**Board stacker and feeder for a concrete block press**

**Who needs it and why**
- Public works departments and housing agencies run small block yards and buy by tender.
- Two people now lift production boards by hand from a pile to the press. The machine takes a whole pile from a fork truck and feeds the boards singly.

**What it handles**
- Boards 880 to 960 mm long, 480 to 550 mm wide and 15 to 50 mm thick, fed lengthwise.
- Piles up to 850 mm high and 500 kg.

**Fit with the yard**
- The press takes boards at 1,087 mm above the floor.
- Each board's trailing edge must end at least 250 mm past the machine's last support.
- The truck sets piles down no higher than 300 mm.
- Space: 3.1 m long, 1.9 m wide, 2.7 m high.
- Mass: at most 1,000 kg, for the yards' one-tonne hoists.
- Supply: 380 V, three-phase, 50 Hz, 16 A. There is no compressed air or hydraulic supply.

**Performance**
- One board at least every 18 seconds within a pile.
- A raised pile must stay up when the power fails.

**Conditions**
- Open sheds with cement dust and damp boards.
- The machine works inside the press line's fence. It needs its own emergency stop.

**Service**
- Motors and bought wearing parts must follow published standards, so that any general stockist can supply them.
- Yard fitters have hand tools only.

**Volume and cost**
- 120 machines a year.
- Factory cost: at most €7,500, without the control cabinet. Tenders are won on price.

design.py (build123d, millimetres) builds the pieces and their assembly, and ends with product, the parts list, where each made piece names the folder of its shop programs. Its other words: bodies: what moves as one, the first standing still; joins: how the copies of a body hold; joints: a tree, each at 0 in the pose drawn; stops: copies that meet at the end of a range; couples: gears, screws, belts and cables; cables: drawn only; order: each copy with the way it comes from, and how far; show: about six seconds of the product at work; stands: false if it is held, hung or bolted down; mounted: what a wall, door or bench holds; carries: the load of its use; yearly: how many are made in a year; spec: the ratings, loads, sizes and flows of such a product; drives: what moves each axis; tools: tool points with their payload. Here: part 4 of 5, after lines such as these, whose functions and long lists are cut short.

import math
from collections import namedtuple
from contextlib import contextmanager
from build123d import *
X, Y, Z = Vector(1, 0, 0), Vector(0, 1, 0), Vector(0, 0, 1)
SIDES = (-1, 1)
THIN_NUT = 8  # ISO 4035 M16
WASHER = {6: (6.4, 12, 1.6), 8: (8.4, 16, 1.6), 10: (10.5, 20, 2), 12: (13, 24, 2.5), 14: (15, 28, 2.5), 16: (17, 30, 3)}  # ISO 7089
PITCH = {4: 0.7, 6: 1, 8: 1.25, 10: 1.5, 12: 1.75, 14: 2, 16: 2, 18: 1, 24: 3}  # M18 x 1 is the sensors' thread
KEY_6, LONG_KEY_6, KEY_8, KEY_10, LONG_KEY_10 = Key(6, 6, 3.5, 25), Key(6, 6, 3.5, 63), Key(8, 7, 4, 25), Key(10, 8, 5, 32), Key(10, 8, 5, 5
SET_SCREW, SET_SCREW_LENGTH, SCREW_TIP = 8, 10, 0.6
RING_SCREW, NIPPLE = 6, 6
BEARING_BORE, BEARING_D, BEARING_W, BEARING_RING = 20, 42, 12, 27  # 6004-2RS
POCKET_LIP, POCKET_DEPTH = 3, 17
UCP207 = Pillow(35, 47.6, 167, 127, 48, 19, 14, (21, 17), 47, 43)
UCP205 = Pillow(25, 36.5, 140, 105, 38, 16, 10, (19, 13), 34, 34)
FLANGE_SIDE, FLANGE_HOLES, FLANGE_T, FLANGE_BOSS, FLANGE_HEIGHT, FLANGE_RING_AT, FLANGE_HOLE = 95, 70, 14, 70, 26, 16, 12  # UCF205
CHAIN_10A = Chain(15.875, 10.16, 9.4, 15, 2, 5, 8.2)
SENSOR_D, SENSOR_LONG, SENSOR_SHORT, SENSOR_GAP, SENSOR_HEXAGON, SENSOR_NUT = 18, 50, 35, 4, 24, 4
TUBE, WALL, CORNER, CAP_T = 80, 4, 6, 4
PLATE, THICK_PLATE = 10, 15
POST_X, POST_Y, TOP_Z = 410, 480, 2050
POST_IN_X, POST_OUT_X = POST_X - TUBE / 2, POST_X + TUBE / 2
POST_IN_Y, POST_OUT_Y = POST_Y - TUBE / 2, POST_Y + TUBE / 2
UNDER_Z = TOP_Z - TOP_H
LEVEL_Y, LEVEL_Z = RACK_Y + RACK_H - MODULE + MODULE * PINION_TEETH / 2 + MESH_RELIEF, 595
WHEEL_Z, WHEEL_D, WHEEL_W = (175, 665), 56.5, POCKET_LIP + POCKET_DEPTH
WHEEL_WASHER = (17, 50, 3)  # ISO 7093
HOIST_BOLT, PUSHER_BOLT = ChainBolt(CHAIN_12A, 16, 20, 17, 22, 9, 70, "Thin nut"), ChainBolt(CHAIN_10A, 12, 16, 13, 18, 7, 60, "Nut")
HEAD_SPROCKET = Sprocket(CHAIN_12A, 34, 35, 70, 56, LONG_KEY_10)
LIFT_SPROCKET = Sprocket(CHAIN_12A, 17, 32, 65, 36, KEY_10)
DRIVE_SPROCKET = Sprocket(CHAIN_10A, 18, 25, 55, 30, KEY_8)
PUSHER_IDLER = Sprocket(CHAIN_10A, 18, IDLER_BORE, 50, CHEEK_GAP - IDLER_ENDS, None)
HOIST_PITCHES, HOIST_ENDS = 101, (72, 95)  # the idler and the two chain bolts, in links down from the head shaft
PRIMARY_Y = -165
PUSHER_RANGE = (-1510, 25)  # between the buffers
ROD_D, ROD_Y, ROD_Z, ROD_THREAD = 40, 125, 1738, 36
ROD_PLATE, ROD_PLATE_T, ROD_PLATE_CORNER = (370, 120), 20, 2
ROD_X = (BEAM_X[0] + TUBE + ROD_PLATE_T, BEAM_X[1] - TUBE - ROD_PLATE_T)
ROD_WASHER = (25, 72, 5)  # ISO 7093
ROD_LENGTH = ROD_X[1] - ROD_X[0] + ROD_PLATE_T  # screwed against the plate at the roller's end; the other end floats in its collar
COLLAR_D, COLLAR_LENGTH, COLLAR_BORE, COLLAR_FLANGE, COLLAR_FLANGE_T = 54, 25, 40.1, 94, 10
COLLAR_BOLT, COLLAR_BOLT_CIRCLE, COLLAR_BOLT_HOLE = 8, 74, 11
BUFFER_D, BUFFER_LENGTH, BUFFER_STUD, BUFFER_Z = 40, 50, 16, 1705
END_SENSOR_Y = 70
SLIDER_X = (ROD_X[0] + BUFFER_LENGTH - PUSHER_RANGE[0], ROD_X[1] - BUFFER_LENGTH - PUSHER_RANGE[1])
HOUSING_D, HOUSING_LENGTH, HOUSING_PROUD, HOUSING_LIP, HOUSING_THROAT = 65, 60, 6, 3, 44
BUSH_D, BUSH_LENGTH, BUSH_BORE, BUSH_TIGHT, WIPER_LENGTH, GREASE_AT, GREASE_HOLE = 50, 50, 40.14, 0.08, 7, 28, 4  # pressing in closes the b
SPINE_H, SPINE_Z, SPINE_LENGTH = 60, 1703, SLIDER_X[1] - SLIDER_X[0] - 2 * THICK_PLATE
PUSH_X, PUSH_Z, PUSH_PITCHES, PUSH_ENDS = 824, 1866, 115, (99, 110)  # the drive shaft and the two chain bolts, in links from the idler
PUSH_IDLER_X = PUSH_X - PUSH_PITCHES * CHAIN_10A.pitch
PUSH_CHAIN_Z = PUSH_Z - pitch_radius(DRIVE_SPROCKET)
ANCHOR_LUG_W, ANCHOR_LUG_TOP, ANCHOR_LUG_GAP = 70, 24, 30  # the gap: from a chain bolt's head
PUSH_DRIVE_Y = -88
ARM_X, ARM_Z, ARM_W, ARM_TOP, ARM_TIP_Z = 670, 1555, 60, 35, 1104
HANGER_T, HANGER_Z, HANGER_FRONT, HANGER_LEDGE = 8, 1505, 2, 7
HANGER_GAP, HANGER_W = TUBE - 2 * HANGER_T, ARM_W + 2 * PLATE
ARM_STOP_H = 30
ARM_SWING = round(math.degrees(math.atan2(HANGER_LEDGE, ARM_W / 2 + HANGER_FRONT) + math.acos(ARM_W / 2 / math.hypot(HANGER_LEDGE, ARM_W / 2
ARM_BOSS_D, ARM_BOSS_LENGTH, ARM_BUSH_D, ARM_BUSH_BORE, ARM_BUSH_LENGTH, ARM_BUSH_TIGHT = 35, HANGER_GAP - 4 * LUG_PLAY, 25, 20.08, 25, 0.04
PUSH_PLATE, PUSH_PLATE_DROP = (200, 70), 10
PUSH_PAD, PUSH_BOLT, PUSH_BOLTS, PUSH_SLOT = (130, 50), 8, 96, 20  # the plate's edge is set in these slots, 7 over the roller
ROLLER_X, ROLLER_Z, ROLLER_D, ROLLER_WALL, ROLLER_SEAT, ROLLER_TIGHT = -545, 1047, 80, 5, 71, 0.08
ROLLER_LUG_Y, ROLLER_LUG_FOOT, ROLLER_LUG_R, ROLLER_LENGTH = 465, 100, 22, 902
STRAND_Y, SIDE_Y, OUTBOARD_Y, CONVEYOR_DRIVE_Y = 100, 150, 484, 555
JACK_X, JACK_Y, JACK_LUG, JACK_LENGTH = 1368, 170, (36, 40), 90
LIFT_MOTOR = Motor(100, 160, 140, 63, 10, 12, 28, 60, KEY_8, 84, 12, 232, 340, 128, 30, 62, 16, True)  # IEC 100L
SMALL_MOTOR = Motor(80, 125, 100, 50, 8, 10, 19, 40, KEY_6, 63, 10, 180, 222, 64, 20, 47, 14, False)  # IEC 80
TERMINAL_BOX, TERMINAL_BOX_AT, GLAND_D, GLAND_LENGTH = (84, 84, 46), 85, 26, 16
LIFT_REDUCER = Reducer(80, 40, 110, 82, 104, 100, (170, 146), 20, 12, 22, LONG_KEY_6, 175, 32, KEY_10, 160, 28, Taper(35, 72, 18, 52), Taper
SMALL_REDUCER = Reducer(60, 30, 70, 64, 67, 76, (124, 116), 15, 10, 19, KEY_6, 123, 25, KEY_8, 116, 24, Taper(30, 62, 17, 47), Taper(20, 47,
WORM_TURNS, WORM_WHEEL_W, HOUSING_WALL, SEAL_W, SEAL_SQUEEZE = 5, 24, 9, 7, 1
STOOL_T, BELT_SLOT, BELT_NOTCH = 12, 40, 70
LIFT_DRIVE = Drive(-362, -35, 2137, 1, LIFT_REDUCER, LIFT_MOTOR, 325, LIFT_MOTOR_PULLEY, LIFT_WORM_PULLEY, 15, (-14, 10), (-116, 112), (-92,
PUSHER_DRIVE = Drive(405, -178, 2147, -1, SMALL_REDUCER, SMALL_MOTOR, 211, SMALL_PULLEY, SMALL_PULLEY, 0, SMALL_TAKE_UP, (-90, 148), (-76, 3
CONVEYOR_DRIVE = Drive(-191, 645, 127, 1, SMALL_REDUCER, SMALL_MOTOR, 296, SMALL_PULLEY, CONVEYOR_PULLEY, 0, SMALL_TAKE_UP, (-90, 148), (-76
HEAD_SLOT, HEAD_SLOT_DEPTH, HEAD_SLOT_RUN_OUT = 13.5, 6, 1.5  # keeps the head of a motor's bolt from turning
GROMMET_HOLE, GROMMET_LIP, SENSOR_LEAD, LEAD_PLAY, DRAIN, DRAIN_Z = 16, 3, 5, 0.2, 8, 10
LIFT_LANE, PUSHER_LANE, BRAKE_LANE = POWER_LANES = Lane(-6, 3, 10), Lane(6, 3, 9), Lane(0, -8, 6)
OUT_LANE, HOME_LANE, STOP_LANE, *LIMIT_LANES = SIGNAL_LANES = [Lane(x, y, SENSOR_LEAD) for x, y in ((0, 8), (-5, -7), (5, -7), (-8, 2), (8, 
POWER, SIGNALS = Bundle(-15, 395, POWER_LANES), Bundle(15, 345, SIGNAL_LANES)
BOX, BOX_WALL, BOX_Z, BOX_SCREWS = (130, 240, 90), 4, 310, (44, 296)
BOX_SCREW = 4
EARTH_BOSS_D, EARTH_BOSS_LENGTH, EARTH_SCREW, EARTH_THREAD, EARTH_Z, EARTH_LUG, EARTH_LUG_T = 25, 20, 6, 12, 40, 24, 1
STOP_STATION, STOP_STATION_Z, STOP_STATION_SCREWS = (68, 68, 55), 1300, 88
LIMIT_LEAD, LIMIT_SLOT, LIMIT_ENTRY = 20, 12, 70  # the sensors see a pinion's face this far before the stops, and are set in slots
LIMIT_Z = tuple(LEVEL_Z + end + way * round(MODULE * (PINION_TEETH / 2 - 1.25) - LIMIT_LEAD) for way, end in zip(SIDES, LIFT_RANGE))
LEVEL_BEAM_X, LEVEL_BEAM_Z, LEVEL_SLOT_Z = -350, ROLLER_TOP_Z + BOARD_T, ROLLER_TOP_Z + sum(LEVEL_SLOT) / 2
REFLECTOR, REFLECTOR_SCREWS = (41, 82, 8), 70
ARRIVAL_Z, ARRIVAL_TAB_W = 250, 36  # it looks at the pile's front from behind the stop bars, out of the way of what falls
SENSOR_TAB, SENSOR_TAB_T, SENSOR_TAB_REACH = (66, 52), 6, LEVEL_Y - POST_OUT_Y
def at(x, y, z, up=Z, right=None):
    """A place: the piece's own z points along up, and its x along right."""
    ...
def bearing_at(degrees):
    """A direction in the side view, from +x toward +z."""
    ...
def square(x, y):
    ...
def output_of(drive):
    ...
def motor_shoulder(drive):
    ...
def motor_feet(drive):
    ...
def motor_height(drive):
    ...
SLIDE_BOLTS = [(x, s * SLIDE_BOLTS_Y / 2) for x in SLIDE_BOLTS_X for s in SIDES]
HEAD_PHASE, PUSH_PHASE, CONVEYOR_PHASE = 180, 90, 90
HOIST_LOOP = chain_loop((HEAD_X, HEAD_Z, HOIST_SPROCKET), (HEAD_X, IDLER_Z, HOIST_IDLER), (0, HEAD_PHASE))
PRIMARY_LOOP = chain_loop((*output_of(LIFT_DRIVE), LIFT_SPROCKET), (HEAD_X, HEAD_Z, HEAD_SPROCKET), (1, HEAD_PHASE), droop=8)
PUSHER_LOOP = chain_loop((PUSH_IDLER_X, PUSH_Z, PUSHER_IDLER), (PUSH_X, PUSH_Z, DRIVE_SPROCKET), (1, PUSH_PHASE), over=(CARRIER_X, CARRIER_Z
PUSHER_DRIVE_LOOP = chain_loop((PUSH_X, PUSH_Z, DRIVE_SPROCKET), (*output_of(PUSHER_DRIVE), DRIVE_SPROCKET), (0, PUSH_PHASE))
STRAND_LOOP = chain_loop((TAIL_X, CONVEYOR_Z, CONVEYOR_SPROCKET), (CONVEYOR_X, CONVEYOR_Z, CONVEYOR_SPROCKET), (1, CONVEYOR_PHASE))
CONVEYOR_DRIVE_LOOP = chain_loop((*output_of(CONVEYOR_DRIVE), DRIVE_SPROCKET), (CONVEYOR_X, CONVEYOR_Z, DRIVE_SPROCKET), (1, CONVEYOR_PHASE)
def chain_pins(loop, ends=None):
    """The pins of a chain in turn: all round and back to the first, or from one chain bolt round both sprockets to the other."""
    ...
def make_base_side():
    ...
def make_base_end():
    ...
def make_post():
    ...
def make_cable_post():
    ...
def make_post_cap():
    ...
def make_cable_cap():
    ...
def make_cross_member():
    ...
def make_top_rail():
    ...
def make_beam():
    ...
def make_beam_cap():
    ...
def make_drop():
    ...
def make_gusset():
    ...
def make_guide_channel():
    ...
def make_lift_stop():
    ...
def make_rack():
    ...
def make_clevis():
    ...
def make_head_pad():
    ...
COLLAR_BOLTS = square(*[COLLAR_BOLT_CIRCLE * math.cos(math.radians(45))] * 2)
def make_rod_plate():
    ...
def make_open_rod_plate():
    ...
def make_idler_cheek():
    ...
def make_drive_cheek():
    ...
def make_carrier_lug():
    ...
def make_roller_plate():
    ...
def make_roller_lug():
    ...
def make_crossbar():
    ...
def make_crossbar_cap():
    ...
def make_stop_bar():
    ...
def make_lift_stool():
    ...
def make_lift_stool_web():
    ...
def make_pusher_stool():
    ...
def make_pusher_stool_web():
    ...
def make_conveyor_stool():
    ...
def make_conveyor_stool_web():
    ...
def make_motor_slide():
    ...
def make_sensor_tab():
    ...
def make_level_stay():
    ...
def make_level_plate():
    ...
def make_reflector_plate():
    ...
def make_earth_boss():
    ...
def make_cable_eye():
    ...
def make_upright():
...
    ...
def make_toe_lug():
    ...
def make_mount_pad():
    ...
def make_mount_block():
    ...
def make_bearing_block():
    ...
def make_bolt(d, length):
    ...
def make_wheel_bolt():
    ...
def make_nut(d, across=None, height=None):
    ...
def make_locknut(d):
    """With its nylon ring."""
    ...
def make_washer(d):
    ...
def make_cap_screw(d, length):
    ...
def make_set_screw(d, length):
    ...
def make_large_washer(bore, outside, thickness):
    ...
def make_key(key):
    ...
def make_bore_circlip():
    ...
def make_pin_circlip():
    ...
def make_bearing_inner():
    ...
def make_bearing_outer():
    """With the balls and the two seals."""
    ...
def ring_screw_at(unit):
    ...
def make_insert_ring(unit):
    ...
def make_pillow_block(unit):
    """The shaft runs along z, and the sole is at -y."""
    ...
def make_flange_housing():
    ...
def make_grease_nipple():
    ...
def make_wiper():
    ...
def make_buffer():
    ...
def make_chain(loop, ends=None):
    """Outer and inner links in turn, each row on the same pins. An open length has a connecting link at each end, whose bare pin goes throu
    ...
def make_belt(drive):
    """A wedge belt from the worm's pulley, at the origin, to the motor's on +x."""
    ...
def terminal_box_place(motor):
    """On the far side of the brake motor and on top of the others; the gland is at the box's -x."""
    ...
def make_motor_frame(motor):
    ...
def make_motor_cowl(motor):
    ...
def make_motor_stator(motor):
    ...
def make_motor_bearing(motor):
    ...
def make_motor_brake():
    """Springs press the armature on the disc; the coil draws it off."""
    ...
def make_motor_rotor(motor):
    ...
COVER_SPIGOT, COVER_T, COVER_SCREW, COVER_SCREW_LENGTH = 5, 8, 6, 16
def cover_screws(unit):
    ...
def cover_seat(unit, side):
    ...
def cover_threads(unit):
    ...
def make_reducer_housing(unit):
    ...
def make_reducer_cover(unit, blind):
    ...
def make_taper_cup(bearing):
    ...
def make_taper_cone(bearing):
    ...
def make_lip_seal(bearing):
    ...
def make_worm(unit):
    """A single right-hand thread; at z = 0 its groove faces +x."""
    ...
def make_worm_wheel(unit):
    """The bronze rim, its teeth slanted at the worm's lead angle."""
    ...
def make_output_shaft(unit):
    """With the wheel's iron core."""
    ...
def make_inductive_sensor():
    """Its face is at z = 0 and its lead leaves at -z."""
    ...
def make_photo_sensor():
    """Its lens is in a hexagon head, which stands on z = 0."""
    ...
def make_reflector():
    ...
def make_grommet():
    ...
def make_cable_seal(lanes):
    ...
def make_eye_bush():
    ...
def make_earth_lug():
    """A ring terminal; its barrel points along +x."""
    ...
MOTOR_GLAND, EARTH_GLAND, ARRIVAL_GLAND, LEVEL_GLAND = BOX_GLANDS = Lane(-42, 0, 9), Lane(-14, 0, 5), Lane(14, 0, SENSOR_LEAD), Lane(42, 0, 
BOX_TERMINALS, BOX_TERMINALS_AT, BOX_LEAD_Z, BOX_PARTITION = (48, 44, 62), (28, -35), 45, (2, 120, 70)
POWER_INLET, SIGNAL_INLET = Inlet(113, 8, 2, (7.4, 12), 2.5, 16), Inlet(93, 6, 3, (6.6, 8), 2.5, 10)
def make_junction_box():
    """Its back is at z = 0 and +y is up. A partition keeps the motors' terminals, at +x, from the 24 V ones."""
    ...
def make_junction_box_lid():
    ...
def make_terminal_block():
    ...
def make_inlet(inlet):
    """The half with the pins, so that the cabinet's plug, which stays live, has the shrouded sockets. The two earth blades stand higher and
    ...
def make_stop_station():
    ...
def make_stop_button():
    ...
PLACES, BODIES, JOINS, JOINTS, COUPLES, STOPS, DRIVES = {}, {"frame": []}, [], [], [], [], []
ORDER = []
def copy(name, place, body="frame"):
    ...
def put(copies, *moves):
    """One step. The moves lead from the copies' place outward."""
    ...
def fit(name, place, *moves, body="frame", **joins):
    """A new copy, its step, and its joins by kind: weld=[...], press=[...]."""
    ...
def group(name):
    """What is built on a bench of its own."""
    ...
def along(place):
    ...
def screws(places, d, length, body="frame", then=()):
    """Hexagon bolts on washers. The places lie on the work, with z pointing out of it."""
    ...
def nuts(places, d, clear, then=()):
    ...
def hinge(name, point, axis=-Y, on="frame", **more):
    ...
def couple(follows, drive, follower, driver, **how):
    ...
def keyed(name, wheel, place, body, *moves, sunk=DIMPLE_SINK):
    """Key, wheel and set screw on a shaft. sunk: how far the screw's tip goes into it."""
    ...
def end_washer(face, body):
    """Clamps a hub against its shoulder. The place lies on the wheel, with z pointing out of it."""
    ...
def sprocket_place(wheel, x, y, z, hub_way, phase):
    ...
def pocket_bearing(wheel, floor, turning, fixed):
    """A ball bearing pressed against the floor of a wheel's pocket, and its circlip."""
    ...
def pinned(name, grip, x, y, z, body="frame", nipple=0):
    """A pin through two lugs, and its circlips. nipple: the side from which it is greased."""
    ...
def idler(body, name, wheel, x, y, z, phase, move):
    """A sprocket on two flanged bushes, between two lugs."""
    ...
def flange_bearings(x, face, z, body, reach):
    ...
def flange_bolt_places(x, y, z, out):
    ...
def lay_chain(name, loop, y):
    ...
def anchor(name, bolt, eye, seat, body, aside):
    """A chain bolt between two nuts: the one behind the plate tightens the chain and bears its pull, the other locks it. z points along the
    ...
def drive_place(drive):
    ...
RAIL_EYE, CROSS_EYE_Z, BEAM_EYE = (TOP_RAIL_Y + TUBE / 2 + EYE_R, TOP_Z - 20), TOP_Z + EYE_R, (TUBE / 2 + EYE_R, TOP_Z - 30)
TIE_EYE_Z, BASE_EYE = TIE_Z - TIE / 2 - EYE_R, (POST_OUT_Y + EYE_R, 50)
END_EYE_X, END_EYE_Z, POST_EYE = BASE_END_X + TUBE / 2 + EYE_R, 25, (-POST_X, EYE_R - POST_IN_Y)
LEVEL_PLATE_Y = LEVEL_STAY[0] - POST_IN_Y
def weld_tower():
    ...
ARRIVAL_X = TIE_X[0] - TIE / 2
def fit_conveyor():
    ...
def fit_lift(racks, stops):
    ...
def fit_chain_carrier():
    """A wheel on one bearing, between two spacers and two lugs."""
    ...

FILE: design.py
def fit_pusher():
    idle = idler("pusher idler", "Pusher idler", PUSHER_IDLER, PUSH_IDLER_X, 0, PUSH_Z, PUSHER_LOOP.phases[0], X * 150)
    fit_chain_carrier()
    shaft = "pusher shaft"
    with group("pusher shaft set") as unit:
        fit("Pusher shaft", at(PUSH_X, 0, PUSH_Z, Y, bearing_at(PUSH_PHASE)), body=shaft)
        pulling = keyed("Drive sprocket", DRIVE_SPROCKET, sprocket_place(DRIVE_SPROCKET, PUSH_X, 0, PUSH_Z, -1, PUSH_PHASE), shaft, Y * 120)
        flange_bearings(PUSH_X, TUBE / 2, PUSH_Z, shaft, 100)
    put(unit, -Z * 300)
    for s in SIDES:
        screws(flange_bolt_places(PUSH_X, s * (TUBE / 2 + FLANGE_T), PUSH_Z, s * Y), 10, 30)
    driven = keyed("Drive sprocket", DRIVE_SPROCKET, sprocket_place(DRIVE_SPROCKET, PUSH_X, PUSH_DRIVE_Y, PUSH_Z, -1, PUSH_PHASE), shaft, -Y * 50)
    hinge(shaft, (PUSH_X, 0, PUSH_Z))
    for i, x in zip(SIDES, ROD_X):  # behind the buffers' faces, and set to see the slider from 25 before them at home, from 60 at the far end
        photo_sensor("Photo sensor", at(x, END_SENSOR_Y, BUFFER_Z, -i * X), ROD_PLATE_T)
    for i, x in zip(SIDES, ROD_X):
        collars = [at(x, s * ROD_Y, ROD_Z, -i * X) for s in SIDES]
        put([copy("Rod collar", place) for place in collars], -i * X * 30)
        screws([place * Pos(*point, COLLAR_FLANGE_T) for place in collars for point in COLLAR_BOLTS], COLLAR_BOLT, 25, then=[-i * X * 300, -Z * 300])

    body, arm = "slider", "pusher arm"
    with group(arm) as pawl:
        tube = fit("Pusher arm", at(ARM_X, 0, ARM_TIP_Z + CAP_T), body=arm)
        fit("Arm cap", at(ARM_X, 0, ARM_TIP_Z + CAP_T / 2), -Z * 50, body=arm, weld=[tube])
        face = at(ARM_X - ARM_W / 2, 0, ARM_TIP_Z - PUSH_PLATE_DROP + PUSH_PLATE[1] / 2, X)
        fit("Push pad", face * Pos(0, 0, -PLATE / 2), -X * 50, body=arm, weld=[tube])
        boss = fit("Arm boss", at(ARM_X, -ARM_BOSS_LENGTH / 2, ARM_Z, Y), Y * 80, body=arm, weld=[tube])
        for s in SIDES:
            fit("Arm bush", at(ARM_X, s * ARM_BOSS_LENGTH / 2, ARM_Z, -s * Y), s * Y * 40, body=arm, press=[boss])
        fit("Push plate", face * Pos(0, 0, -1.5 * PLATE), -X * 50, body=arm)
        screws([face * Pos(s * PUSH_BOLTS / 2, 0, 0) for s in SIDES], PUSH_BOLT, 20, arm)
    with group(body) as unit:
        spine = fit("Spine", at(SLIDER_X[0] + THICK_PLATE, 0, SPINE_Z, X), body=body)
        plates = [fit("Slider plate", at(x - i * THICK_PLATE / 2, 0, ROD_Z, X), i * X * 50, body=body, weld=[spine]) for i, x in zip(SIDES, SLIDER_X)]
        eyes, lug_seat = [PUSH_IDLER_X + link * CHAIN_10A.pitch for link in PUSH_ENDS], ANCHOR_LUG_GAP - chain_bolt_ends(PUSHER_BOLT)[1]
        for i, x in zip(SIDES, eyes):
            fit("Anchor lug", at(x - i * (lug_seat + THICK_PLATE / 2), 0, PUSH_CHAIN_Z, X, Z), Z * 50, body=body, weld=[spine])
        cheeks = [fit("Hanger cheek", at(ARM_X, s * (TUBE - HANGER_T) / 2, ARM_Z, -Y), -Z * 50, body=body, weld=[spine]) for s in SIDES]
        front = fit("Hanger front", at(ARM_X - (HANGER_W - HANGER_T) / 2, 0, ARM_Z + (HANGER_TOP + HANGER_LEDGE) / 2, X), -X * 50, body=body, weld=cheeks)
        stop = fit("Arm stop", at(ARM_X + (ARM_W + PLATE) / 2, 0, HANGER_Z + ARM_STOP_H / 2, X), X * 50, body=body, weld=cheeks)
        seats = [(at(x + i * (HOUSING_PROUD - HOUSING_LENGTH), s * ROD_Y, ROD_Z, i * X, Z), cross) for i, x, cross in zip(SIDES, SLIDER_X, plates) for s in SIDES]
        housings = [fit("Bush housing", seat, along(seat) * 80, body=body, weld=[cross]) for seat, cross in seats]
        for (seat, _), housing in zip(seats, housings):
            fit("Slider bush", seat * Pos(0, 0, HOUSING_LIP), along(seat) * 80, body=body, press=[housing])
            fit("Wiper", seat * Pos(0, 0, HOUSING_LIP + BUSH_LENGTH), along(seat) * 30, body=body, press=[housing])
        put([copy("Grease nipple", seat * at(*HOUSING_NIPPLE[0].at, X), body) for seat, _ in seats], Z * 30)
        anchors = [anchor("Pusher chain bolt", PUSHER_BOLT, at(x, 0, PUSH_CHAIN_Z, i * X, Z), lug_seat, body, Z * 60) for i, x in zip(SIDES, eyes)]
        put(pawl, -Z * 120)
        pinned("Cheek pin", CHEEK_GRIP, ARM_X, 0, ARM_Z, body, nipple=1)
    put(unit, -Z * 250)
    put([copy("Guide rod", at(ROD_X[0], s * ROD_Y, ROD_Z, X)) for s in SIDES], X * (ROD_LENGTH + 100))
    ends = [at(ROD_X[0] - ROD_PLATE_T, s * ROD_Y, ROD_Z, -X) for s in SIDES]
    put([copy("Rod washer", place) for place in ends], -X * 30)
    put([copy("Bolt M24x55", place * Pos(0, 0, ROD_WASHER[2])) for place in ends], -X * 70)
    for i, x, cross, end in zip(SIDES, ROD_X, plates, PUSHER_RANGE):
        STOPS.append({"joint": "pusher", "at": end, "between": [cross, fit("Buffer", at(x, 0, BUFFER_Z, -i * X), -i * X * 20, -Z * 100)]})
    JOINTS.append({"name": "pusher", "type": "slide", "on": "frame", "moves": body, "at": [ARM_X, 0, ROD_Z], "axis": [1, 0, 0], "range": list(PUSHER_RANGE)})
    hinge(arm, (ARM_X, 0, ARM_Z), Y, on=body, range=[0, ARM_SWING])
    STOPS.extend({"joint": arm, "at": angle, "between": [tube, other]} for angle, other in ((0, stop), (ARM_SWING, front)))

    chain, turn = lay_chain("Pusher chain", PUSHER_LOOP, 0), 360 / (DRIVE_SPROCKET.teeth * CHAIN_10A.pitch)
    couple(shaft, "pusher", pulling, anchors[1], belt=chain, ratio=turn)
    couple("pusher idler", "pusher", idle, anchors[0], belt=chain, ratio=turn)
    return driven


def fit_roller():
    body = "transfer roller"
    with group(body) as unit:
        tube = fit("Roller tube", at(ROLLER_X, -ROLLER_LENGTH / 2, ROLLER_Z, Y), body=body)
        for s in SIDES:
            seat = at(ROLLER_X, s * (ROLLER_LENGTH / 2 - WHEEL_W), ROLLER_Z, s * Y)
            hub = fit("Roller hub", seat, s * Y * 40, body=body, press=[tube])
            pocket_bearing(hub, seat * Pos(0, 0, POCKET_LIP), body, "frame")
            fit("Short spacer", seat * Pos(0, 0, POCKET_LIP + BEARING_W), s * Y * 30)
    put(unit, -X * 120)
    pinned("Roller axle", ROLLER_GRIP, ROLLER_X, 0, ROLLER_Z)
    hinge(body, (ROLLER_X, 0, ROLLER_Z))


# ---------------------------------------------------------------- drives

def motor_place(drive):
    return drive_place(drive) * at(motor_shoulder(drive), drive.motor_y, motor_height(drive), X)


def fit_reducer(drive, axis, size, phase):
    """The reducer, bolted to its stool, with its output's key at that angle in the side view."""
    unit, base, output, worm = drive.reducer, drive_place(drive), f"{axis} reducer output", f"{axis} worm"
    angle = phase if drive.facing > 0 else 180 - phase
    wheel = base * at(0, 0, unit.worm_z + unit.centres, -Y, bearing_at(angle))
    screw = base * at(0, 0, unit.worm_z, X, Z) * Rot(0, 0, -unit.teeth * (angle + 90))
    parts = [copy(f"{size} worm wheel", wheel, output), copy(f"{size} worm", screw, worm), copy(f"{size} output shaft", wheel, output), copy(f"{size} reducer housing", base)]
    for s in SIDES:
        cover = base * cover_seat(unit, s)
        end = base * at(s * (unit.half + 2 - unit.worm_bearing.width), 0, unit.worm_z, s * X)
        parts += [copy(f"{size} reducer cover" if s < 0 else f"{size} blind cover", cover),
                  *[copy(f"{size} cover screw", cover * place * Pos(0, 0, COVER_T)) for place in cover_screws(unit)],
                  copy(f"{size} wheel bearing cup", cover * Pos(0, 0, -COVER_SPIGOT)), copy(f"{size} wheel bearing cone", cover * Pos(0, 0, -COVER_SPIGOT), output),
                  copy(f"{size} worm bearing cup", end), copy(f"{size} worm bearing cone", end, worm),
                  copy(f"{size} output seal", cover * Pos(0, 0, unit.boss - SEAL_W)) if s < 0 else copy(f"{size} input seal", base * at(unit.half + 14 - SEAL_W, 0, unit.worm_z, X))]
    put(parts, Z * 300)
    length = 55 if unit == LIFT_REDUCER else 45
    for s in SIDES:
        screws([base * Pos(i * unit.holes[0] / 2, s * unit.holes[1] / 2, unit.foot) for i in SIDES], unit.bolt, length, then=[s * drive.facing * Y * 60, Z * 300])
    for i in SIDES:
        nuts([base * at(i * unit.holes[0] / 2, s * unit.holes[1] / 2, -STOOL_T, -Z) for s in SIDES], unit.bolt, 24,
             then=[drive.facing * (Y * 500 if drive.webs[0] < i * unit.holes[0] / 2 < drive.webs[1] else i * X * 80)])
    hinge(output, wheel.position)
    hinge(worm, screw.position, X)
    couple(worm, output, parts[1], parts[0], ratio=-unit.teeth, unit=True)
    return screw


def fit_motor(drive, axis, size):
    motor, base, place, rotor = drive.motor, drive_place(drive), motor_place(drive), f"{axis} rotor"
    parts = [copy(f"{size} motor frame", place), copy(f"{size} motor rotor", place, rotor), copy(f"{size} motor stator", place), copy(f"{size} motor cowl", place),
             *[copy(f"{size} motor bearing", place * Pos(0, 0, z)) for z in (-5 - motor.bearing_w, 5 - motor.body)]]
    sole = base * Pos(0, drive.motor_y, motor_height(drive) - motor.height)

    def foot_nuts():
        for s in SIDES:
            nuts([sole * Pos(x, y, motor.foot) for x, y in motor_feet(drive) if s * y > 0], motor.bolt, 15, then=[s * drive.facing * Y * 40])

    if motor.brake:
        put([*parts, copy("Lift motor brake", place * at(0, 0, -motor.body, -Z))], Z * 300)
        screws([sole * at(x, y, -STOOL_T, -Z) for x, y in motor_feet(drive)], motor.bolt, 40)
        foot_nuts()
    else:
        with group(f"{axis} motor") as unit:
            fit("Motor slide", sole * Pos(0, 0, -STOOL_T / 2))
            put([copy("Bolt M8x30", sole * at(x, y, HEAD_SLOT_DEPTH - STOOL_T, -Z)) for x, y in motor_feet(drive)], -Z * 50)
            put(parts, Z * 100)
            foot_nuts()
        put(unit, Z * 300)
        screws([base * at(x, drive.motor_y + y, -STOOL_T, -Z) for x, y in SLIDE_BOLTS], 10, 25)
    hinge(rotor, place.position, X)
    return parts[:2]


def fit_drive(axis, drive, size, pulleys, wheel, loop, side, chain_y, shaft, driven, **rating):
    """Motor, belt, worm reducer and chain, up to the sprocket of an axis. side: which of the loop's two sprockets is the reducer's."""
    worm = fit_reducer(drive, axis, size, loop.phases[side])
    by = fit_motor(drive, axis, size)
    out, output, face = drive.facing * X * 70, f"{axis} reducer output", drive.reducer.input_end - drive.inset
    on_worm = keyed(pulleys[1], drive.worm_pulley, worm * at(0, 0, face, -Z), f"{axis} worm", out, sunk=0)
    seat = at(0, 0, drive.motor.shaft_length - drive.motor_pulley.length) if drive.inset else at(0, 0, drive.motor.shaft_length, -Z)
    on_motor = keyed(pulleys[0], drive.motor_pulley, motor_place(drive) * seat, f"{axis} rotor", out, sunk=0)
    toward_motor = Vector(0, drive.motor_y, motor_height(drive) - drive.reducer.worm_z).normalized()
    belts = [copy(f"{axis.capitalize()} belt", drive_place(drive) * at(face - groove, 0, drive.reducer.worm_z, X, toward_motor)) for groove in grooves_at(drive.worm_pulley)]
    ORDER.append({"put": belts, "in_place": "wound"})  # endless belts, laid on while the motor is slid up to the reducer
    (x, z), way = output_of(drive), -drive.facing * Y
    place = sprocket_place(wheel, x, chain_y, z, -drive.facing, loop.phases[side])
    if wheel == LIFT_SPROCKET:
        fit("Sprocket sleeve", place * Pos(0, 0, -SLEEVE_LENGTH), way * 90, body=output)
        driver = keyed("Lift sprocket", wheel, place, output, way * 40, Z * 200, sunk=0)
        end_washer(place * Pos(0, 0, wheel.length), output)
    else:
        driver = keyed("Drive sprocket", wheel, place, output, way * (250 if drive == CONVEYOR_DRIVE else 40), Z * 200, sunk=0)
    chain = lay_chain(f"{axis.capitalize()} drive chain", loop, chain_y)
    couple(output, shaft, driver, driven, belt=chain, ratio=(HEAD_SPROCKET if wheel == LIFT_SPROCKET else wheel).teeth / wheel.teeth)
    for belt in belts:
        couple(f"{axis} rotor", f"{axis} worm", on_motor, on_worm, belt=belt)
    DRIVES.append({"joint": axis, "by": by, **rating})


# ---------------------------------------------------------------- electrics

def limit_sensor(face, seat, thickness):
    """A sensor clamped in its holder between two nuts. The holder's front lies seat behind the sensor's face."""
    fit("Inductive sensor", face, -along(face) * 90)
    fit("Sensor nut", face * Pos(0, 0, -seat), along(face) * (seat + 3))
    fit("Sensor nut", face * at(0, 0, -seat - thickness, -Z), -along(face) * 60)


def photo_sensor(name, seat, thickness):
    fit(name, seat, along(seat) * 60)
    fit("Sensor nut", seat * at(0, 0, -thickness, -Z), -along(seat) * 40)


def fit_electrics(post):
    back = POST_OUT_Y
    for k, eye in enumerate(PLACES["Cable eye"], 1):
        fit("Eye bush", eye, along(eye) * 30, snap=[f"Cable eye-{k}"])
    for place in [*[at(POST_X + SIGNALS.offset + lane.x, back - WALL, z - LIMIT_ENTRY, Y) for lane, z in zip(LIMIT_LANES, LIMIT_Z)],
                  at(POST_OUT_X - WALL, POST_Y + SIGNALS.offset + STOP_LANE.y, STOP_STATION_Z, X)]:
        fit("Small grommet", place, along(place) * 20, snap=[post])
    for name, bundle in (("Power seal", POWER), ("Cap seal", SIGNALS)):
        fit(name, at(POST_X + bundle.offset, POST_Y + bundle.offset, TOP_Z - CAP_T), Z * 20, snap=["Cable cap-1"])
    box = at(POST_X, back, BOX_Z, Y, -X)
    with group("junction box set") as unit:
        case = copy("Junction box", box)
        put([case, copy("Junction box lid", box * Pos(0, 0, BOX[2])), *[copy("Terminal block", box * Pos(s * BOX_TERMINALS_AT[0], BOX_TERMINALS_AT[1], BOX_WALL)) for s in SIDES],
             *[copy(name, box * at(s * BOX[0] / 2, BOX_TERMINALS_AT[1], BOX_LEAD_Z, s * X)) for s, name in zip(SIDES, ("Signal inlet", "Power inlet"))]])
        for name, bundle in (("Power seal", POWER), ("Signal seal", SIGNALS)):
            fit(name, at(POST_X + bundle.offset, back + BOX_WALL, bundle.entry_z, -Y), -Y * 20, snap=[case])
    put(unit, Y * 150)
    put([copy(f"Cap screw M{BOX_SCREW}x8", box * Pos(x, y, BOX_WALL)) for x, y in square(*BOX_SCREWS)], Y * 120)
    station = at(POST_OUT_X, POST_Y, STOP_STATION_Z, X)  # on the face that looks toward the loading end, away from rack and pinion
    put([copy("Stop station", station), copy("Stop button", station * Pos(0, 0, STOP_STATION[2]))], X * 100)
    put([copy(f"Cap screw M{BOX_SCREW}x8", station * Pos(0, s * STOP_STATION_SCREWS / 2, 2.5)) for s in SIDES], X * 120)
    photo_sensor("Level sensor", at(LEVEL_BEAM_X, LEVEL_PLATE_Y + SENSOR_TAB_T, LEVEL_BEAM_Z, Y), SENSOR_TAB_T)
    mirror_seat = at(LEVEL_BEAM_X, POST_IN_Y - SENSOR_TAB_T, LEVEL_SLOT_Z, -Y)
    fit("Reflector", mirror_seat, -Y * 30)
    put([copy(f"Cap screw M{BOX_SCREW}x12", mirror_seat * Pos(0, s * REFLECTOR_SCREWS / 2, REFLECTOR[2])) for s in SIDES], -Y * 30)
    photo_sensor("Photo sensor", at(ARRIVAL_X, 0, ARRIVAL_Z, X), SENSOR_TAB_T)
    earth = at(POST_X + EARTH_GLAND.x, back + EARTH_BOSS_LENGTH, EARTH_Z, Y, Z)
    fit("Earth lug", earth, Y * 30)
    fit("Washer M6", earth * Pos(0, 0, EARTH_LUG_T), Y * 30)
    fit("Cap screw M6x12", earth * Pos(0, 0, EARTH_LUG_T + WASHER[EARTH_SCREW][2]), Y * 30)


def lead(d, *corners, finish="black rubber"):
    """A cable through the corners, each rounded to more than three diameters."""
    points = [Vector(*corner) for corner in corners]
    ways = [(b - a).normalized() for a, b in zip(points, points[1:])]
    run = [(points[0], ways[0])]
    for corner, before, after in zip(points[1:-1], ways, ways[1:]):
        reach = 3.3 * d * math.tan(math.radians(before.get_angle(after)) / 2)
        run += [(corner - before * reach, before), (corner + after * reach, after)]
    run.append((points[-1], ways[-1]))
    return {"d": d, "finish": finish, "through": [["frame", [round(v, 1) for v in point], [round(v, 3) for v in way]] for point, way in run]}


BLOCK_Z, LEAD_Y = BOX_Z + BOX_TERMINALS_AT[1], POST_OUT_Y + BOX_LEAD_Z


def up_the_post(bundle, lane, z):
    """From its terminal block through the seal in the box's back, and up inside the post."""
    x, y, entry, inside = POST_X + bundle.offset + lane.x, LEAD_Y + lane.y, bundle.entry_z + lane.y, POST_Y + bundle.offset + lane.y
    return (x, y, BLOCK_Z + BOX_TERMINALS[1] / 2), (x, y, entry), (x, inside, entry), (x, inside, z)


def down_from_box(gland, z):
    return (POST_X + gland.x, LEAD_Y, BLOCK_Z - BOX_TERMINALS[1] / 2), (POST_X + gland.x, LEAD_Y, z)


def under_the_ties(gland, side):
    """Round the base's end, over it between the return tracks, and through the eyes under the conveyor's ties."""
    x, y, low, high = POST_OUT_X + 9 - 3 * side, 3 * side, 55, 100
    return *down_from_box(gland, low), (x, BASE_EYE[0], low), (x, y, low), (x, y, high), (280, y, high), (230, y, TIE_EYE_Z)


def to_terminals(drive, side, reach):
    """A point in front of a motor's gland, and the terminal board behind it."""
    box = motor_place(drive) * terminal_box_place(drive.motor)
    return [tuple((box * Pos(x, side * 15, TERMINAL_BOX[2] / 2 - 3)).position) for x in (-reach, -15)]


def cables():
    over_top, (rail_y, rail_z), (beam_y, beam_z), mid = TOP_Z + 50, RAIL_EYE, BEAM_EYE, POST_X
    lug_y, limit_back, limit_x = POST_OUT_Y + EARTH_BOSS_LENGTH + 3.5, POST_IN_X + SENSOR_GAP + SENSOR_LONG, POST_OUT_X + 20
    ends = [x + i * SENSOR_SHORT for i, x in zip(SIDES, ROD_X)]
    power, brake = to_terminals(LIFT_DRIVE, 1, 145), to_terminals(LIFT_DRIVE, -1, 110)
    pusher, conveyor = to_terminals(PUSHER_DRIVE, 1, 110), to_terminals(CONVEYOR_DRIVE, 1, 110)
    level_back, level_y, level_z = LEVEL_PLATE_Y + SENSOR_TAB_T - SENSOR_SHORT, POST_EYE[1] - 5, LEVEL_SLOT_Z - 80
    return [
        lead(LIFT_LANE.d, *up_the_post(POWER, LIFT_LANE, over_top + 12), (320, rail_y, over_top + 12), (260, rail_y, rail_z + 4), (power[0][0], rail_y, rail_z + 4), *power),
        lead(BRAKE_LANE.d, *up_the_post(POWER, BRAKE_LANE, over_top - 16), (325, rail_y, over_top - 16), (275, rail_y, rail_z - 6), (brake[0][0], rail_y, rail_z - 6), *brake),
        lead(PUSHER_LANE.d, *up_the_post(POWER, PUSHER_LANE, over_top), (mid - 5, 340, over_top), (mid - 5, 280, CROSS_EYE_Z), (mid - 5, 170, CROSS_EYE_Z), (mid - 5, 120, CROSS_EYE_Z + 15), (465, 30, CROSS_EYE_Z + 15),
             (465, pusher[0][1], CROSS_EYE_Z), (540, pusher[0][1], CROSS_EYE_Z), (540, *pusher[0][1:]), *pusher),
        lead(MOTOR_GLAND.d, *down_from_box(MOTOR_GLAND, BASE_EYE[1]), (280, *BASE_EYE), (-20, *BASE_EYE), (-20, conveyor[0][1], BASE_EYE[1]), (-20, *conveyor[0][1:]), *conveyor),
        lead(SENSOR_LEAD, *up_the_post(SIGNALS, OUT_LANE, over_top), (mid + 15, 400, over_top), (mid + 5, 280, CROSS_EYE_Z + 4), (mid + 5, 180, CROSS_EYE_Z + 4), (500, beam_y, CROSS_EYE_Z), (560, beam_y, beam_z),
             (ends[1] + 40, beam_y, beam_z), (ends[1] + 40, END_SENSOR_Y, BUFFER_Z), (ends[1], END_SENSOR_Y, BUFFER_Z)),
        lead(SENSOR_LEAD, *up_the_post(SIGNALS, HOME_LANE, over_top - 22), (mid + 5, 300, CROSS_EYE_Z - 4), (mid + 5, 120, CROSS_EYE_Z - 4), (330, beam_y, CROSS_EYE_Z - 4), (280, beam_y, beam_z), (-310, beam_y, beam_z),
             (-350, beam_y, UNDER_Z - 5), (-470, beam_y, UNDER_Z - 5), (-510, beam_y, beam_z), (ends[0] - 40, beam_y, beam_z), (ends[0] - 40, END_SENSOR_Y, BUFFER_Z), (ends[0], END_SENSOR_Y, BUFFER_Z)),
        *[lead(SENSOR_LEAD, *up_the_post(SIGNALS, lane, z - LIMIT_ENTRY), (POST_X + SIGNALS.offset + lane.x, LEVEL_Y, z - LIMIT_ENTRY), (limit_x, LEVEL_Y, z - LIMIT_ENTRY), (limit_x, LEVEL_Y, z), (limit_back, LEVEL_Y, z))
          for lane, z in zip(LIMIT_LANES, LIMIT_Z)],
        lead(SENSOR_LEAD, *under_the_ties(LEVEL_GLAND, -1), (-440, -3, TIE_EYE_Z), (END_EYE_X, -40, END_EYE_Z), (END_EYE_X, POST_EYE[1], END_EYE_Z), (*POST_EYE, END_EYE_Z), (*POST_EYE, level_z),
             (LEVEL_BEAM_X, level_y, level_z), (LEVEL_BEAM_X, level_y, LEVEL_BEAM_Z), (LEVEL_BEAM_X, level_back, LEVEL_BEAM_Z)),
        lead(SENSOR_LEAD, *under_the_ties(ARRIVAL_GLAND, 1), (END_EYE_X, 3, TIE_EYE_Z), (END_EYE_X, 0, ARRIVAL_Z), (ARRIVAL_X - SENSOR_SHORT, 0, ARRIVAL_Z)),
        lead(SENSOR_LEAD, *up_the_post(SIGNALS, STOP_LANE, STOP_STATION_Z), (POST_OUT_X + 25, POST_Y + SIGNALS.offset + STOP_LANE.y, STOP_STATION_Z)),
        *[lead(inlet.loom, (POST_X + s * (BOX_TERMINALS_AT[0] + BOX_TERMINALS[0] / 2), LEAD_Y, BLOCK_Z), (POST_X + s * BOX[0] / 2, LEAD_Y, BLOCK_Z)) for s, inlet in zip(SIDES, (POWER_INLET, SIGNAL_INLET))],
        lead(EARTH_GLAND.d, *down_from_box(EARTH_GLAND, 145), (POST_X + EARTH_GLAND.x, lug_y, 95), (POST_X + EARTH_GLAND.x, lug_y, EARTH_Z + EARTH_LUG), finish="green rubber")]


POSTS, RACKS, LIFT_STOPS = weld_tower()
CONVEYOR_DRIVEN = fit_conveyor()
HEAD_DRIVEN = fit_lift(RACKS, LIFT_STOPS)
PUSHER_DRIVEN = fit_pusher()
fit_roller()
# 2.2 kW at 1420 rpm through 1:1, 40:1 and 2:1 lifts 79 mm/s; the reducer's 200 N m allow 9 kN.
fit_drive("lift", LIFT_DRIVE, "Lift", ("Lift motor pulley", "Lift worm pulley"), LIFT_SPROCKET, PRIMARY_LOOP, 0, PRIMARY_Y, "head shaft", HEAD_DRIVEN, rated=9000, peak=16000, speed=79, brake=True)
# 0.75 kW at 1390 rpm through 1:1, 30:1 and 1:1 draws 220 mm/s; the reducer's 75 N m allow 1.5 kN.
fit_drive("pusher", PUSHER_DRIVE, "Small", ("Small pulley", "Small pulley"), DRIVE_SPROCKET, PUSHER_DRIVE_LOOP, 1, PUSH_DRIVE_Y, "pusher shaft", PUSHER_DRIVEN, rated=1500, peak=3000, speed=220, brake=False)
# 0.75 kW at 1390 rpm through 90:125, 30:1 and 1:1 gives 33 rpm, or 11.9 m/min.
fit_drive("conveyor", CONVEYOR_DRIVE, "Small", ("Small pulley", "Conveyor pulley"), DRIVE_SPROCKET, CONVEYOR_DRIVE_LOOP, 0, CONVEYOR_DRIVE_Y, "conveyor", CONVEYOR_DRIVEN, rated=80, peak=160, speed=200, brake=False)
fit_electrics(POSTS[1, 1])


def placed(name, piece):
    return [place * piece for place in PLACES[name]]


if __name__ == "__main__":
    assembly = Compound(children=[
        *placed("Base side", make_base_side()),  # Base side
        *placed("Base end", make_base_end()),  # Base end
        *placed("Post", make_post()),  # Post
        *placed("Cable post", make_cable_post()),  # Cable post
        *placed("Post cap", make_post_cap()),  # Post cap
        *placed("Cable cap", make_cable_cap()),  # Cable cap
        *placed("Cross member", make_cross_member()),  # Cross member
        *placed("Beam", make_beam()),  # Beam
        *placed("Top rail", make_top_rail()),  # Top rail
        *placed("Beam cap", make_beam_cap()),  # Beam cap
        *placed("Drop", make_drop()),  # Drop
        *placed("Rod plate", make_rod_plate()),  # Rod plate
        *placed("Idler cheek", make_idler_cheek()),  # Idler cheek
        *placed("Open rod plate", make_open_rod_plate()),  # Open rod plate
        *placed("Drive cheek", make_drive_cheek()),  # Drive cheek
        *placed("Gusset", make_gusset()),  # Gusset
        *placed("Guide channel", make_guide_channel()),  # Guide channel
        *placed("Rack", make_rack()),  # Rack
        *placed("Lift stop", make_lift_stop()),  # Lift stop
        *placed("Crossbar", make_crossbar()),  # Crossbar
        *placed("Crossbar cap", make_crossbar_cap()),  # Crossbar cap
        *placed("Roller plate", make_roller_plate()),  # Roller plate
        *placed("Roller lug", make_roller_lug()),  # Roller lug
        *placed("Carrier lug", make_carrier_lug()),  # Carrier lug
        *placed("Head pad", make_head_pad()),  # Head pad
        *placed("Clevis", make_clevis()),  # Clevis
        *placed("Toe lug", make_toe_lug()),  # Toe lug
        *placed("Mount pad", make_mount_pad()),  # Mount pad
        *placed("Bearing block", make_bearing_block()),  # Bearing block
        *placed("Lift stool web", make_lift_stool_web()),  # Lift stool web
        *placed("Lift stool", make_lift_stool()),  # Lift stool
        *placed("Pusher stool web", make_pusher_stool_web()),  # Pusher stool web
        *placed("Pusher stool", make_pusher_stool()),  # Pusher stool
        *placed("Conveyor stool web", make_conveyor_stool_web()),  # Conveyor stool web
        *placed("Conveyor stool", make_conveyor_stool()),  # Conveyor stool
        *placed("Sensor tab", make_sensor_tab()),  # Sensor tab
        *placed("Level stay", make_level_stay()),  # Level stay
        *placed("Level plate", make_level_plate()),  # Level plate
        *placed("Reflector plate", make_reflector_plate()),  # Reflector plate
        *placed("Cable eye", make_cable_eye()),  # Cable eye
        *placed("Earth boss", make_earth_boss()),  # Earth boss
        *placed("Far rail", make_far_rail()),  # Far rail
        *placed("Tie", make_tie()),  # Tie
        *placed("Near rail", make_near_rail()),  # Near rail
        *placed("Head plate", make_head_plate()),  # Head plate
        *placed("Mount block", make_mount_block()),  # Mount block
        *placed("Stop bar", make_stop_bar()),  # Stop bar
        *placed("Jack lug", make_jack_lug()),  # Jack lug
        *placed("Tail plate", make_tail_plate()),  # Tail plate
        *placed("Tail strip", make_tail_strip()),  # Tail strip
        *placed("Chain track", make_chain_track()),  # Chain track
        *placed("Track hanger", make_track_hanger()),  # Track hanger
        *placed("Return track", make_return_track()),  # Return track
        *placed("Leg", make_leg()),  # Leg
        *placed("Foot", make_foot()),  # Foot
        *placed("Arrival tab", make_arrival_tab()),  # Arrival tab
        *placed("Washer M12", make_washer(12)),  # Washer M12
        *placed("Bolt M12x30", make_bolt(12, 30)),  # Bolt M12x30
        *placed("Bolt M12x50", make_bolt(12, 50)),  # Bolt M12x50
        *placed("Conveyor shaft", make_conveyor_shaft()),  # Conveyor shaft
        *placed("Key 8x25", make_key(KEY_8)),  # Key 8x25
        *placed("Conveyor sprocket", make_conveyor_sprocket()),  # Conveyor sprocket
        *placed("Set screw M8", make_set_screw(SET_SCREW, SET_SCREW_LENGTH)),  # Set screw M8
        *placed("Flange bearing", make_flange_housing()),  # Flange bearing
        *placed("Flange bearing ring", make_insert_ring(UCP205)),  # Flange bearing ring
        *placed("Set screw M6", make_set_screw(RING_SCREW, RING_SCREW)),  # Set screw M6
        *placed("Small pillow block", make_pillow_block(UCP205)),  # Small pillow block
        *placed("Small pillow block ring", make_insert_ring(UCP205)),  # Small pillow block ring
        *placed("Drive sprocket", make_drive_sprocket()),  # Drive sprocket
        *placed("Tail shaft", make_tail_shaft()),  # Tail shaft
        *placed("Washer M10", make_washer(10)),  # Washer M10
        *placed("Bolt M10x35", make_bolt(10, 35)),  # Bolt M10x35
        *placed("Bolt M10x30", make_bolt(10, 30)),  # Bolt M10x30
        *placed("Bolt M10x40", make_bolt(10, 40)),  # Bolt M10x40
        *placed("Locknut M10", make_locknut(10)),  # Locknut M10
        *placed("Bolt M10x90", make_bolt(10, JACK_LENGTH)),  # Bolt M10x90
        *placed("Nut M10", make_nut(10)),  # Nut M10

        *placed("Conveyor chain", make_chain(STRAND_LOOP)),  # Conveyor chain
        *placed("Hoist chain", make_chain(HOIST_LOOP, HOIST_ENDS)),  # Hoist chain
        *placed("Pusher chain", make_chain(PUSHER_LOOP, PUSH_ENDS)),  # Pusher chain
        *placed("Inductive sensor", make_inductive_sensor()),  # Inductive sensor
        *placed("Sensor nut", make_nut(SENSOR_D, SENSOR_HEXAGON, SENSOR_NUT)),  # Sensor nut
        *placed("Hoist idler", make_hoist_idler()),  # Hoist idler
        *placed("Idler bush", make_idler_bush()),  # Idler bush
        *placed("Bearing outer ring", make_bearing_outer()),  # Bearing outer ring
        *placed("Bearing inner ring", make_bearing_inner()),  # Bearing inner ring
        *placed("Bore circlip", make_bore_circlip()),  # Bore circlip
        *placed("Short spacer", make_short_spacer()),  # Short spacer
        *placed("Clevis pin", make_clevis_pin()),  # Clevis pin
        *placed("Pin circlip", make_pin_circlip()),  # Pin circlip
        *placed("Carriage rail", make_carriage_rail()),  # Carriage rail
        *placed("Strut", make_strut()),  # Strut
        *placed("Upright", make_upright()),  # Upright
        *placed("Upright cap", make_upright_cap()),  # Upright cap
        *placed("Wheel sleeve", make_wheel_sleeve()),  # Wheel sleeve
        *placed("Fork sleeve", make_fork_sleeve()),  # Fork sleeve
        *placed("Shaft bracket", make_shaft_bracket()),  # Shaft bracket
        *placed("Anchor leg", make_anchor_leg()),  # Anchor leg
        *placed("Anchor pad", make_anchor_pad()),  # Anchor pad
        *placed("Anchor rib", make_anchor_rib()),  # Anchor rib
        *placed("Guide wheel", make_guide_wheel()),  # Guide wheel
        *placed("Wheel stub", make_wheel_stub()),  # Wheel stub
        *placed("Wear pad", make_wear_pad()),  # Wear pad
        *placed("Wheel washer", make_large_washer(*WHEEL_WASHER)),  # Wheel washer
        *placed("Wheel bolt", make_wheel_bolt()),  # Wheel bolt
        *placed("Fork tine", make_fork_tine()),  # Fork tine
        *placed("Fork back", make_fork_back()),  # Fork back
        *placed("Bolt M12x100", make_bolt(12, 100)),  # Bolt M12x100
        *placed("Levelling shaft", make_levelling_shaft()),  # Levelling shaft
        *placed("Levelling bush", make_levelling_bush()),  # Levelling bush
        *placed("Pinion", make_pinion()),  # Pinion
        *placed("Bracket cap", make_bracket_cap()),  # Bracket cap
        *placed("Cap screw M8x40", make_cap_screw(8, 40)),  # Cap screw M8x40
        *placed("Hoist chain bolt", make_hoist_chain_bolt()),  # Hoist chain bolt
        *placed("Thin nut M16", make_nut(16, height=THIN_NUT)),  # Thin nut M16
        *placed("Nut M16", make_nut(16)),  # Nut M16
        *placed("Head shaft", make_head_shaft()),  # Head shaft
        *placed("Key 10x50", make_key(LONG_KEY_10)),  # Key 10x50
        *placed("Head sprocket", make_head_sprocket()),  # Head sprocket
        *placed("Pillow block", make_pillow_block(UCP207)),  # Pillow block
        *placed("Pillow block ring", make_insert_ring(UCP207)),  # Pillow block ring
        *placed("Key 10x32", make_key(KEY_10)),  # Key 10x32
        *placed("Hoist sprocket", make_hoist_sprocket()),  # Hoist sprocket
        *placed("End washer", make_end_washer()),  # End washer
        *placed("Washer M14", make_washer(14)),  # Washer M14
        *placed("Bolt M14x40", make_bolt(14, 40)),  # Bolt M14x40
        *placed("Pusher idler", make_pusher_idler()),  # Pusher idler
        *placed("Long spacer", make_long_spacer()),  # Long spacer
        *placed("Cheek pin", make_cheek_pin()),  # Cheek pin
        *placed("Carrier pin", make_carrier_pin()),  # Carrier pin
        *placed("Pusher shaft", make_pusher_shaft()),  # Pusher shaft
        *placed("Photo sensor", make_photo_sensor()),  # Photo sensor
        *placed("Rod collar", make_rod_collar()),  # Rod collar
        *placed("Bolt M8x25", make_bolt(8, 25)),  # Bolt M8x25
        *placed("Pusher arm", make_pusher_arm()),  # Pusher arm
        *placed("Arm cap", make_arm_cap()),  # Arm cap
        *placed("Push pad", make_push_pad()),  # Push pad
        *placed("Push plate", make_push_plate()),  # Push plate
        *placed("Bolt M8x20", make_bolt(8, 20)),  # Bolt M8x20
        *placed("Arm boss", make_arm_boss()),  # Arm boss
        *placed("Arm bush", make_arm_bush()),  # Arm bush
        *placed("Spine", make_spine()),  # Spine
        *placed("Slider plate", make_slider_plate()),  # Slider plate
        *placed("Anchor lug", make_anchor_lug()),  # Anchor lug
        *placed("Hanger cheek", make_hanger_cheek()),  # Hanger cheek
        *placed("Hanger front", make_hanger_front()),  # Hanger front
        *placed("Arm stop", make_arm_stop()),  # Arm stop
        *placed("Bush housing", make_bush_housing()),  # Bush housing
        *placed("Slider bush", make_slider_bush()),  # Slider bush
        *placed("Wiper", make_wiper()),  # Wiper
        *placed("Grease nipple", make_grease_nipple()),  # Grease nipple
        *placed("Guide rod", make_guide_rod()),  # Guide rod
        *placed("Rod washer", make_large_washer(*ROD_WASHER)),  # Rod washer
        *placed("Bolt M24x55", make_bolt(24, 55)),  # Bolt M24x55
        *placed("Buffer", make_buffer()),  # Buffer
        *placed("Pusher chain bolt", make_pusher_chain_bolt()),  # Pusher chain bolt
        *placed("Nut M12", make_nut(12)),  # Nut M12
        *placed("Roller tube", make_roller_tube()),  # Roller tube
        *placed("Roller hub", make_roller_hub()),  # Roller hub
        *placed("Roller axle", make_roller_axle()),  # Roller axle
        *placed("Lift worm wheel", make_worm_wheel(LIFT_REDUCER)),  # Lift worm wheel
        *placed("Lift worm", make_worm(LIFT_REDUCER)),  # Lift worm
        *placed("Lift output shaft", make_output_shaft(LIFT_REDUCER)),  # Lift output shaft
        *placed("Lift reducer housing", make_reducer_housing(LIFT_REDUCER)),  # Lift reducer housing
        *placed("Lift reducer cover", make_reducer_cover(LIFT_REDUCER, blind=False)),  # Lift reducer cover
        *placed("Lift cover screw", make_bolt(COVER_SCREW, COVER_SCREW_LENGTH)),  # Lift cover screw
        *placed("Lift wheel bearing cup", make_taper_cup(LIFT_REDUCER.wheel_bearing)),  # Lift wheel bearing cup
        *placed("Lift wheel bearing cone", make_taper_cone(LIFT_REDUCER.wheel_bearing)),  # Lift wheel bearing cone
        *placed("Lift worm bearing cup", make_taper_cup(LIFT_REDUCER.worm_bearing)),  # Lift worm bearing cup
        *placed("Lift worm bearing cone", make_taper_cone(LIFT_REDUCER.worm_bearing)),  # Lift worm bearing cone
        *placed("Lift output seal", make_lip_seal(LIFT_REDUCER.wheel_bearing)),  # Lift output seal
        *placed("Lift blind cover", make_reducer_cover(LIFT_REDUCER, blind=True)),  # Lift blind cover
        *placed("Lift input seal", make_lip_seal(LIFT_REDUCER.worm_bearing)),  # Lift input seal
        *placed("Bolt M12x55", make_bolt(12, 55)),  # Bolt M12x55
        *placed("Locknut M12", make_locknut(12)),  # Locknut M12
        *placed("Lift motor frame", make_motor_frame(LIFT_MOTOR)),  # Lift motor frame
        *placed("Lift motor rotor", make_motor_rotor(LIFT_MOTOR)),  # Lift motor rotor
        *placed("Lift motor stator", make_motor_stator(LIFT_MOTOR)),  # Lift motor stator
        *placed("Lift motor cowl", make_motor_cowl(LIFT_MOTOR)),  # Lift motor cowl
        *placed("Lift motor bearing", make_motor_bearing(LIFT_MOTOR)),  # Lift motor bearing
        *placed("Lift motor brake", make_motor_brake()),  # Lift motor brake
        *placed("Key 6x25", make_key(KEY_6)),  # Key 6x25
        *placed("Key 6x63", make_key(LONG_KEY_6)),  # Key 6x63
        *placed("Lift worm pulley", make_lift_worm_pulley()),  # Lift worm pulley
        *placed("Lift motor pulley", make_lift_motor_pulley()),  # Lift motor pulley
        *placed("Lift belt", make_belt(LIFT_DRIVE)),  # Lift belt
        *placed("Sprocket sleeve", make_sprocket_sleeve()),  # Sprocket sleeve
        *placed("Lift sprocket", make_lift_sprocket()),  # Lift sprocket
        *placed("Lift drive chain", make_chain(PRIMARY_LOOP)),  # Lift drive chain
        *placed("Small worm wheel", make_worm_wheel(SMALL_REDUCER)),  # Small worm wheel
        *placed("Small worm", make_worm(SMALL_REDUCER)),  # Small worm
        *placed("Small output shaft", make_output_shaft(SMALL_REDUCER)),  # Small output shaft
        *placed("Small reducer housing", make_reducer_housing(SMALL_REDUCER)),  # Small reducer housing
        *placed("Small reducer cover", make_reducer_cover(SMALL_REDUCER, blind=False)),  # Small reducer cover
        *placed("Small cover screw", make_bolt(COVER_SCREW, COVER_SCREW_LENGTH)),  # Small cover screw
        *placed("Small wheel bearing cup", make_taper_cup(SMALL_REDUCER.wheel_bearing)),  # Small wheel bearing cup
        *placed("Small wheel bearing cone", make_taper_cone(SMALL_REDUCER.wheel_bearing)),  # Small wheel bearing cone
        *placed("Small worm bearing cup", make_taper_cup(SMALL_REDUCER.worm_bearing)),  # Small worm bearing cup
        *placed("Small worm bearing cone", make_taper_cone(SMALL_REDUCER.worm_bearing)),  # Small worm bearing cone
        *placed("Small output seal", make_lip_seal(SMALL_REDUCER.wheel_bearing)),  # Small output seal
        *placed("Small blind cover", make_reducer_cover(SMALL_REDUCER, blind=True)),  # Small blind cover
        *placed("Small input seal", make_lip_seal(SMALL_REDUCER.worm_bearing)),  # Small input seal
        *placed("Bolt M10x45", make_bolt(10, 45)),  # Bolt M10x45
        *placed("Small motor frame", make_motor_frame(SMALL_MOTOR)),  # Small motor frame
        *placed("Small motor rotor", make_motor_rotor(SMALL_MOTOR)),  # Small motor rotor
        *placed("Small motor stator", make_motor_stator(SMALL_MOTOR)),  # Small motor stator
        *placed("Small motor cowl", make_motor_cowl(SMALL_MOTOR)),  # Small motor cowl
        *placed("Small motor bearing", make_motor_bearing(SMALL_MOTOR)),  # Small motor bearing
        *placed("Motor slide", make_motor_slide()),  # Motor slide
        *placed("Bolt M8x30", make_bolt(8, 30)),  # Bolt M8x30
        *placed("Washer M8", make_washer(8)),  # Washer M8
        *placed("Locknut M8", make_locknut(8)),  # Locknut M8
        *placed("Bolt M10x25", make_bolt(10, 25)),  # Bolt M10x25
        *placed("Small pulley", make_small_pulley()),  # Small pulley
        *placed("Pusher belt", make_belt(PUSHER_DRIVE)),  # Pusher belt
        *placed("Pusher drive chain", make_chain(PUSHER_DRIVE_LOOP)),  # Pusher drive chain
        *placed("Conveyor pulley", make_conveyor_pulley()),  # Conveyor pulley
        *placed("Conveyor belt", make_belt(CONVEYOR_DRIVE)),  # Conveyor belt
        *placed("Conveyor drive chain", make_chain(CONVEYOR_DRIVE_LOOP)),  # Conveyor drive chain
        *placed("Eye bush", make_eye_bush()),  # Eye bush
        *placed("Power seal", make_cable_seal(POWER_LANES)),  # Power seal
        *placed("Signal seal", make_cable_seal(SIGNAL_LANES)),  # Signal seal
        *placed("Cap seal", make_cable_seal([OUT_LANE, HOME_LANE])),  # Cap seal
        *placed("Small grommet", make_grommet()),  # Small grommet
        *placed("Junction box", make_junction_box()),  # Junction box
        *placed("Junction box lid", make_junction_box_lid()),  # Junction box lid
        *placed("Terminal block", make_terminal_block()),  # Terminal block
        *placed("Power inlet", make_inlet(POWER_INLET)),  # Power inlet
        *placed("Signal inlet", make_inlet(SIGNAL_INLET)),  # Signal inlet
        *placed("Stop station", make_stop_station()),  # Stop station
        *placed("Stop button", make_stop_button()),  # Stop button
        *placed("Cap screw M4x8", make_cap_screw(4, 8)),  # Cap screw M4x8
        *placed("Level sensor", make_photo_sensor()),  # Level sensor
        *placed("Reflector", make_reflector()),  # Reflector
        *placed("Cap screw M4x12", make_cap_screw(4, 12)),  # Cap screw M4x12
        *placed("Earth lug", make_earth_lug()),  # Earth lug
        *placed("Washer M6", make_washer(6)),  # Washer M6
        *placed("Cap screw M6x12", make_cap_screw(6, 12)),  # Cap screw M6x12
    ])


# ================================================================ product

CREAM, BLUE, GEAR_GREY, MOTOR_GREY = "#eadfc6 paint", "#1f5ca8 paint", "#86907f paint", "#30363b paint"


def made(material, finish, *names):
    return {name: {"folder": name.lower().replace(" ", "_"), "material": material, "finish": finish} for name in names}


def bought(title, material, finish, grams=None, **more):
    return {"bought": title, "material": material, "finish": finish, **({"grams": grams} if grams else {}), **more}


def thread(male, d, start, end):
    return [{"male": male, "d": d, "pitch": PITCH[d], "from": list(start), "to": list(end)}]


def housed(name, inner, title, unit, grams):
    screw = thread(False, RING_SCREW, (unit.ring / 2, 0, ring_screw_at(unit)), (unit.bore / 2, 0, ring_screw_at(unit)))
    return {name: bought(title, "cast iron", CREAM, grams[0]), inner: bought(title, "bearing steel 100Cr6", "steel", grams[1], threads=screw)}


def reducer_pieces(size, unit, title, output_thread=None):
    kinds = {"reducer housing": ("cast iron", GEAR_GREY), "reducer cover": ("cast iron", GEAR_GREY), "blind cover": ("cast iron", GEAR_GREY),
             "cover screw": ("steel C45", GEAR_GREY), "worm": ("case-hardening steel 16MnCr5", "steel"), "worm wheel": ("phosphor bronze", "bronze"), "output shaft": ("steel C45", "steel"),
             **{f"{shaft} bearing {part}": ("bearing steel 100Cr6", "steel") for shaft in ("wheel", "worm") for part in ("cup", "cone")},
             "output seal": ("rubber NBR", "black rubber"), "input seal": ("rubber NBR", "black rubber")}
    threads = {"output shaft": output_thread, "cover screw": thread(True, COVER_SCREW, (0, 0, 0), (0, 0, -COVER_SCREW_LENGTH)),
               "reducer housing": [tapped for hole in cover_threads(unit) for tapped in thread(False, hole.d, hole.at, Vector(hole.at) + Vector(hole.along) * hole.depth)]}
    return {f"{size} {part}": bought(title, *kind, **({"threads": threads[part]} if threads.get(part) else {})) for part, kind in kinds.items()}


def motor_pieces(size, title, grams):
    kinds = {"frame": ("cast iron", MOTOR_GREY), "stator": ("electrical steel M400-50A", "copper"), "rotor": ("steel C45", "steel"),
             "cowl": ("steel DC01", MOTOR_GREY), "bearing": ("bearing steel 100Cr6", "steel"), "brake": ("mild steel S235", "zinc steel")}
    return {f"{size} motor {part}": bought(title, *kinds[part], mass) for part, mass in zip(kinds, grams)}


def chain_piece(size, loop, kilograms_a_metre, ends=None):
    links, closed_by = len(chain_pins(loop, ends)) - 1, "a connecting link at each end" if ends else "one connecting link"
    return bought(f"roller chain ISO 606 {size}, {links} links with {closed_by}", "alloy steel 42CrMo4", "blackened steel", round(links * loop.chain.pitch * kilograms_a_metre))


STANDARDS = {"Bolt": "ISO4017", "Nut": "ISO4032", "Thin nut": "ISO4035", "Locknut": "ISO7040", "Washer": "ISO7089", "Cap screw": "ISO4762"}
SPRAYED = {"Bolt M12x100": BLUE, **dict.fromkeys(("Bolt M8x25", "Bolt M10x25", "Bolt M10x30", "Bolt M10x35", "Bolt M10x40", "Bolt M10x90", "Bolt M12x30", "Bolt M14x40",
                                                   "Bolt M24x55", "Locknut M10", "Locknut M12", "Washer M10"), CREAM)}


def fastener(name):
    """Grade 8.8. Screws in tapped holes and set screws go in with medium threadlocker. Those in view are sprayed over once they are tight."""
    kind, _, size = name.rpartition(" ")
    return {"bought": f"{STANDARDS[kind]} {size}", **({"finish": SPRAYED[name]} if name in SPRAYED else {})}


BOX_TITLE, STATION_TITLE = "die-cast junction box IP65 with terminals, glands and two plug inlets 500 V 16 A with leading earth", "emergency stop station 24 V, two NC contacts"
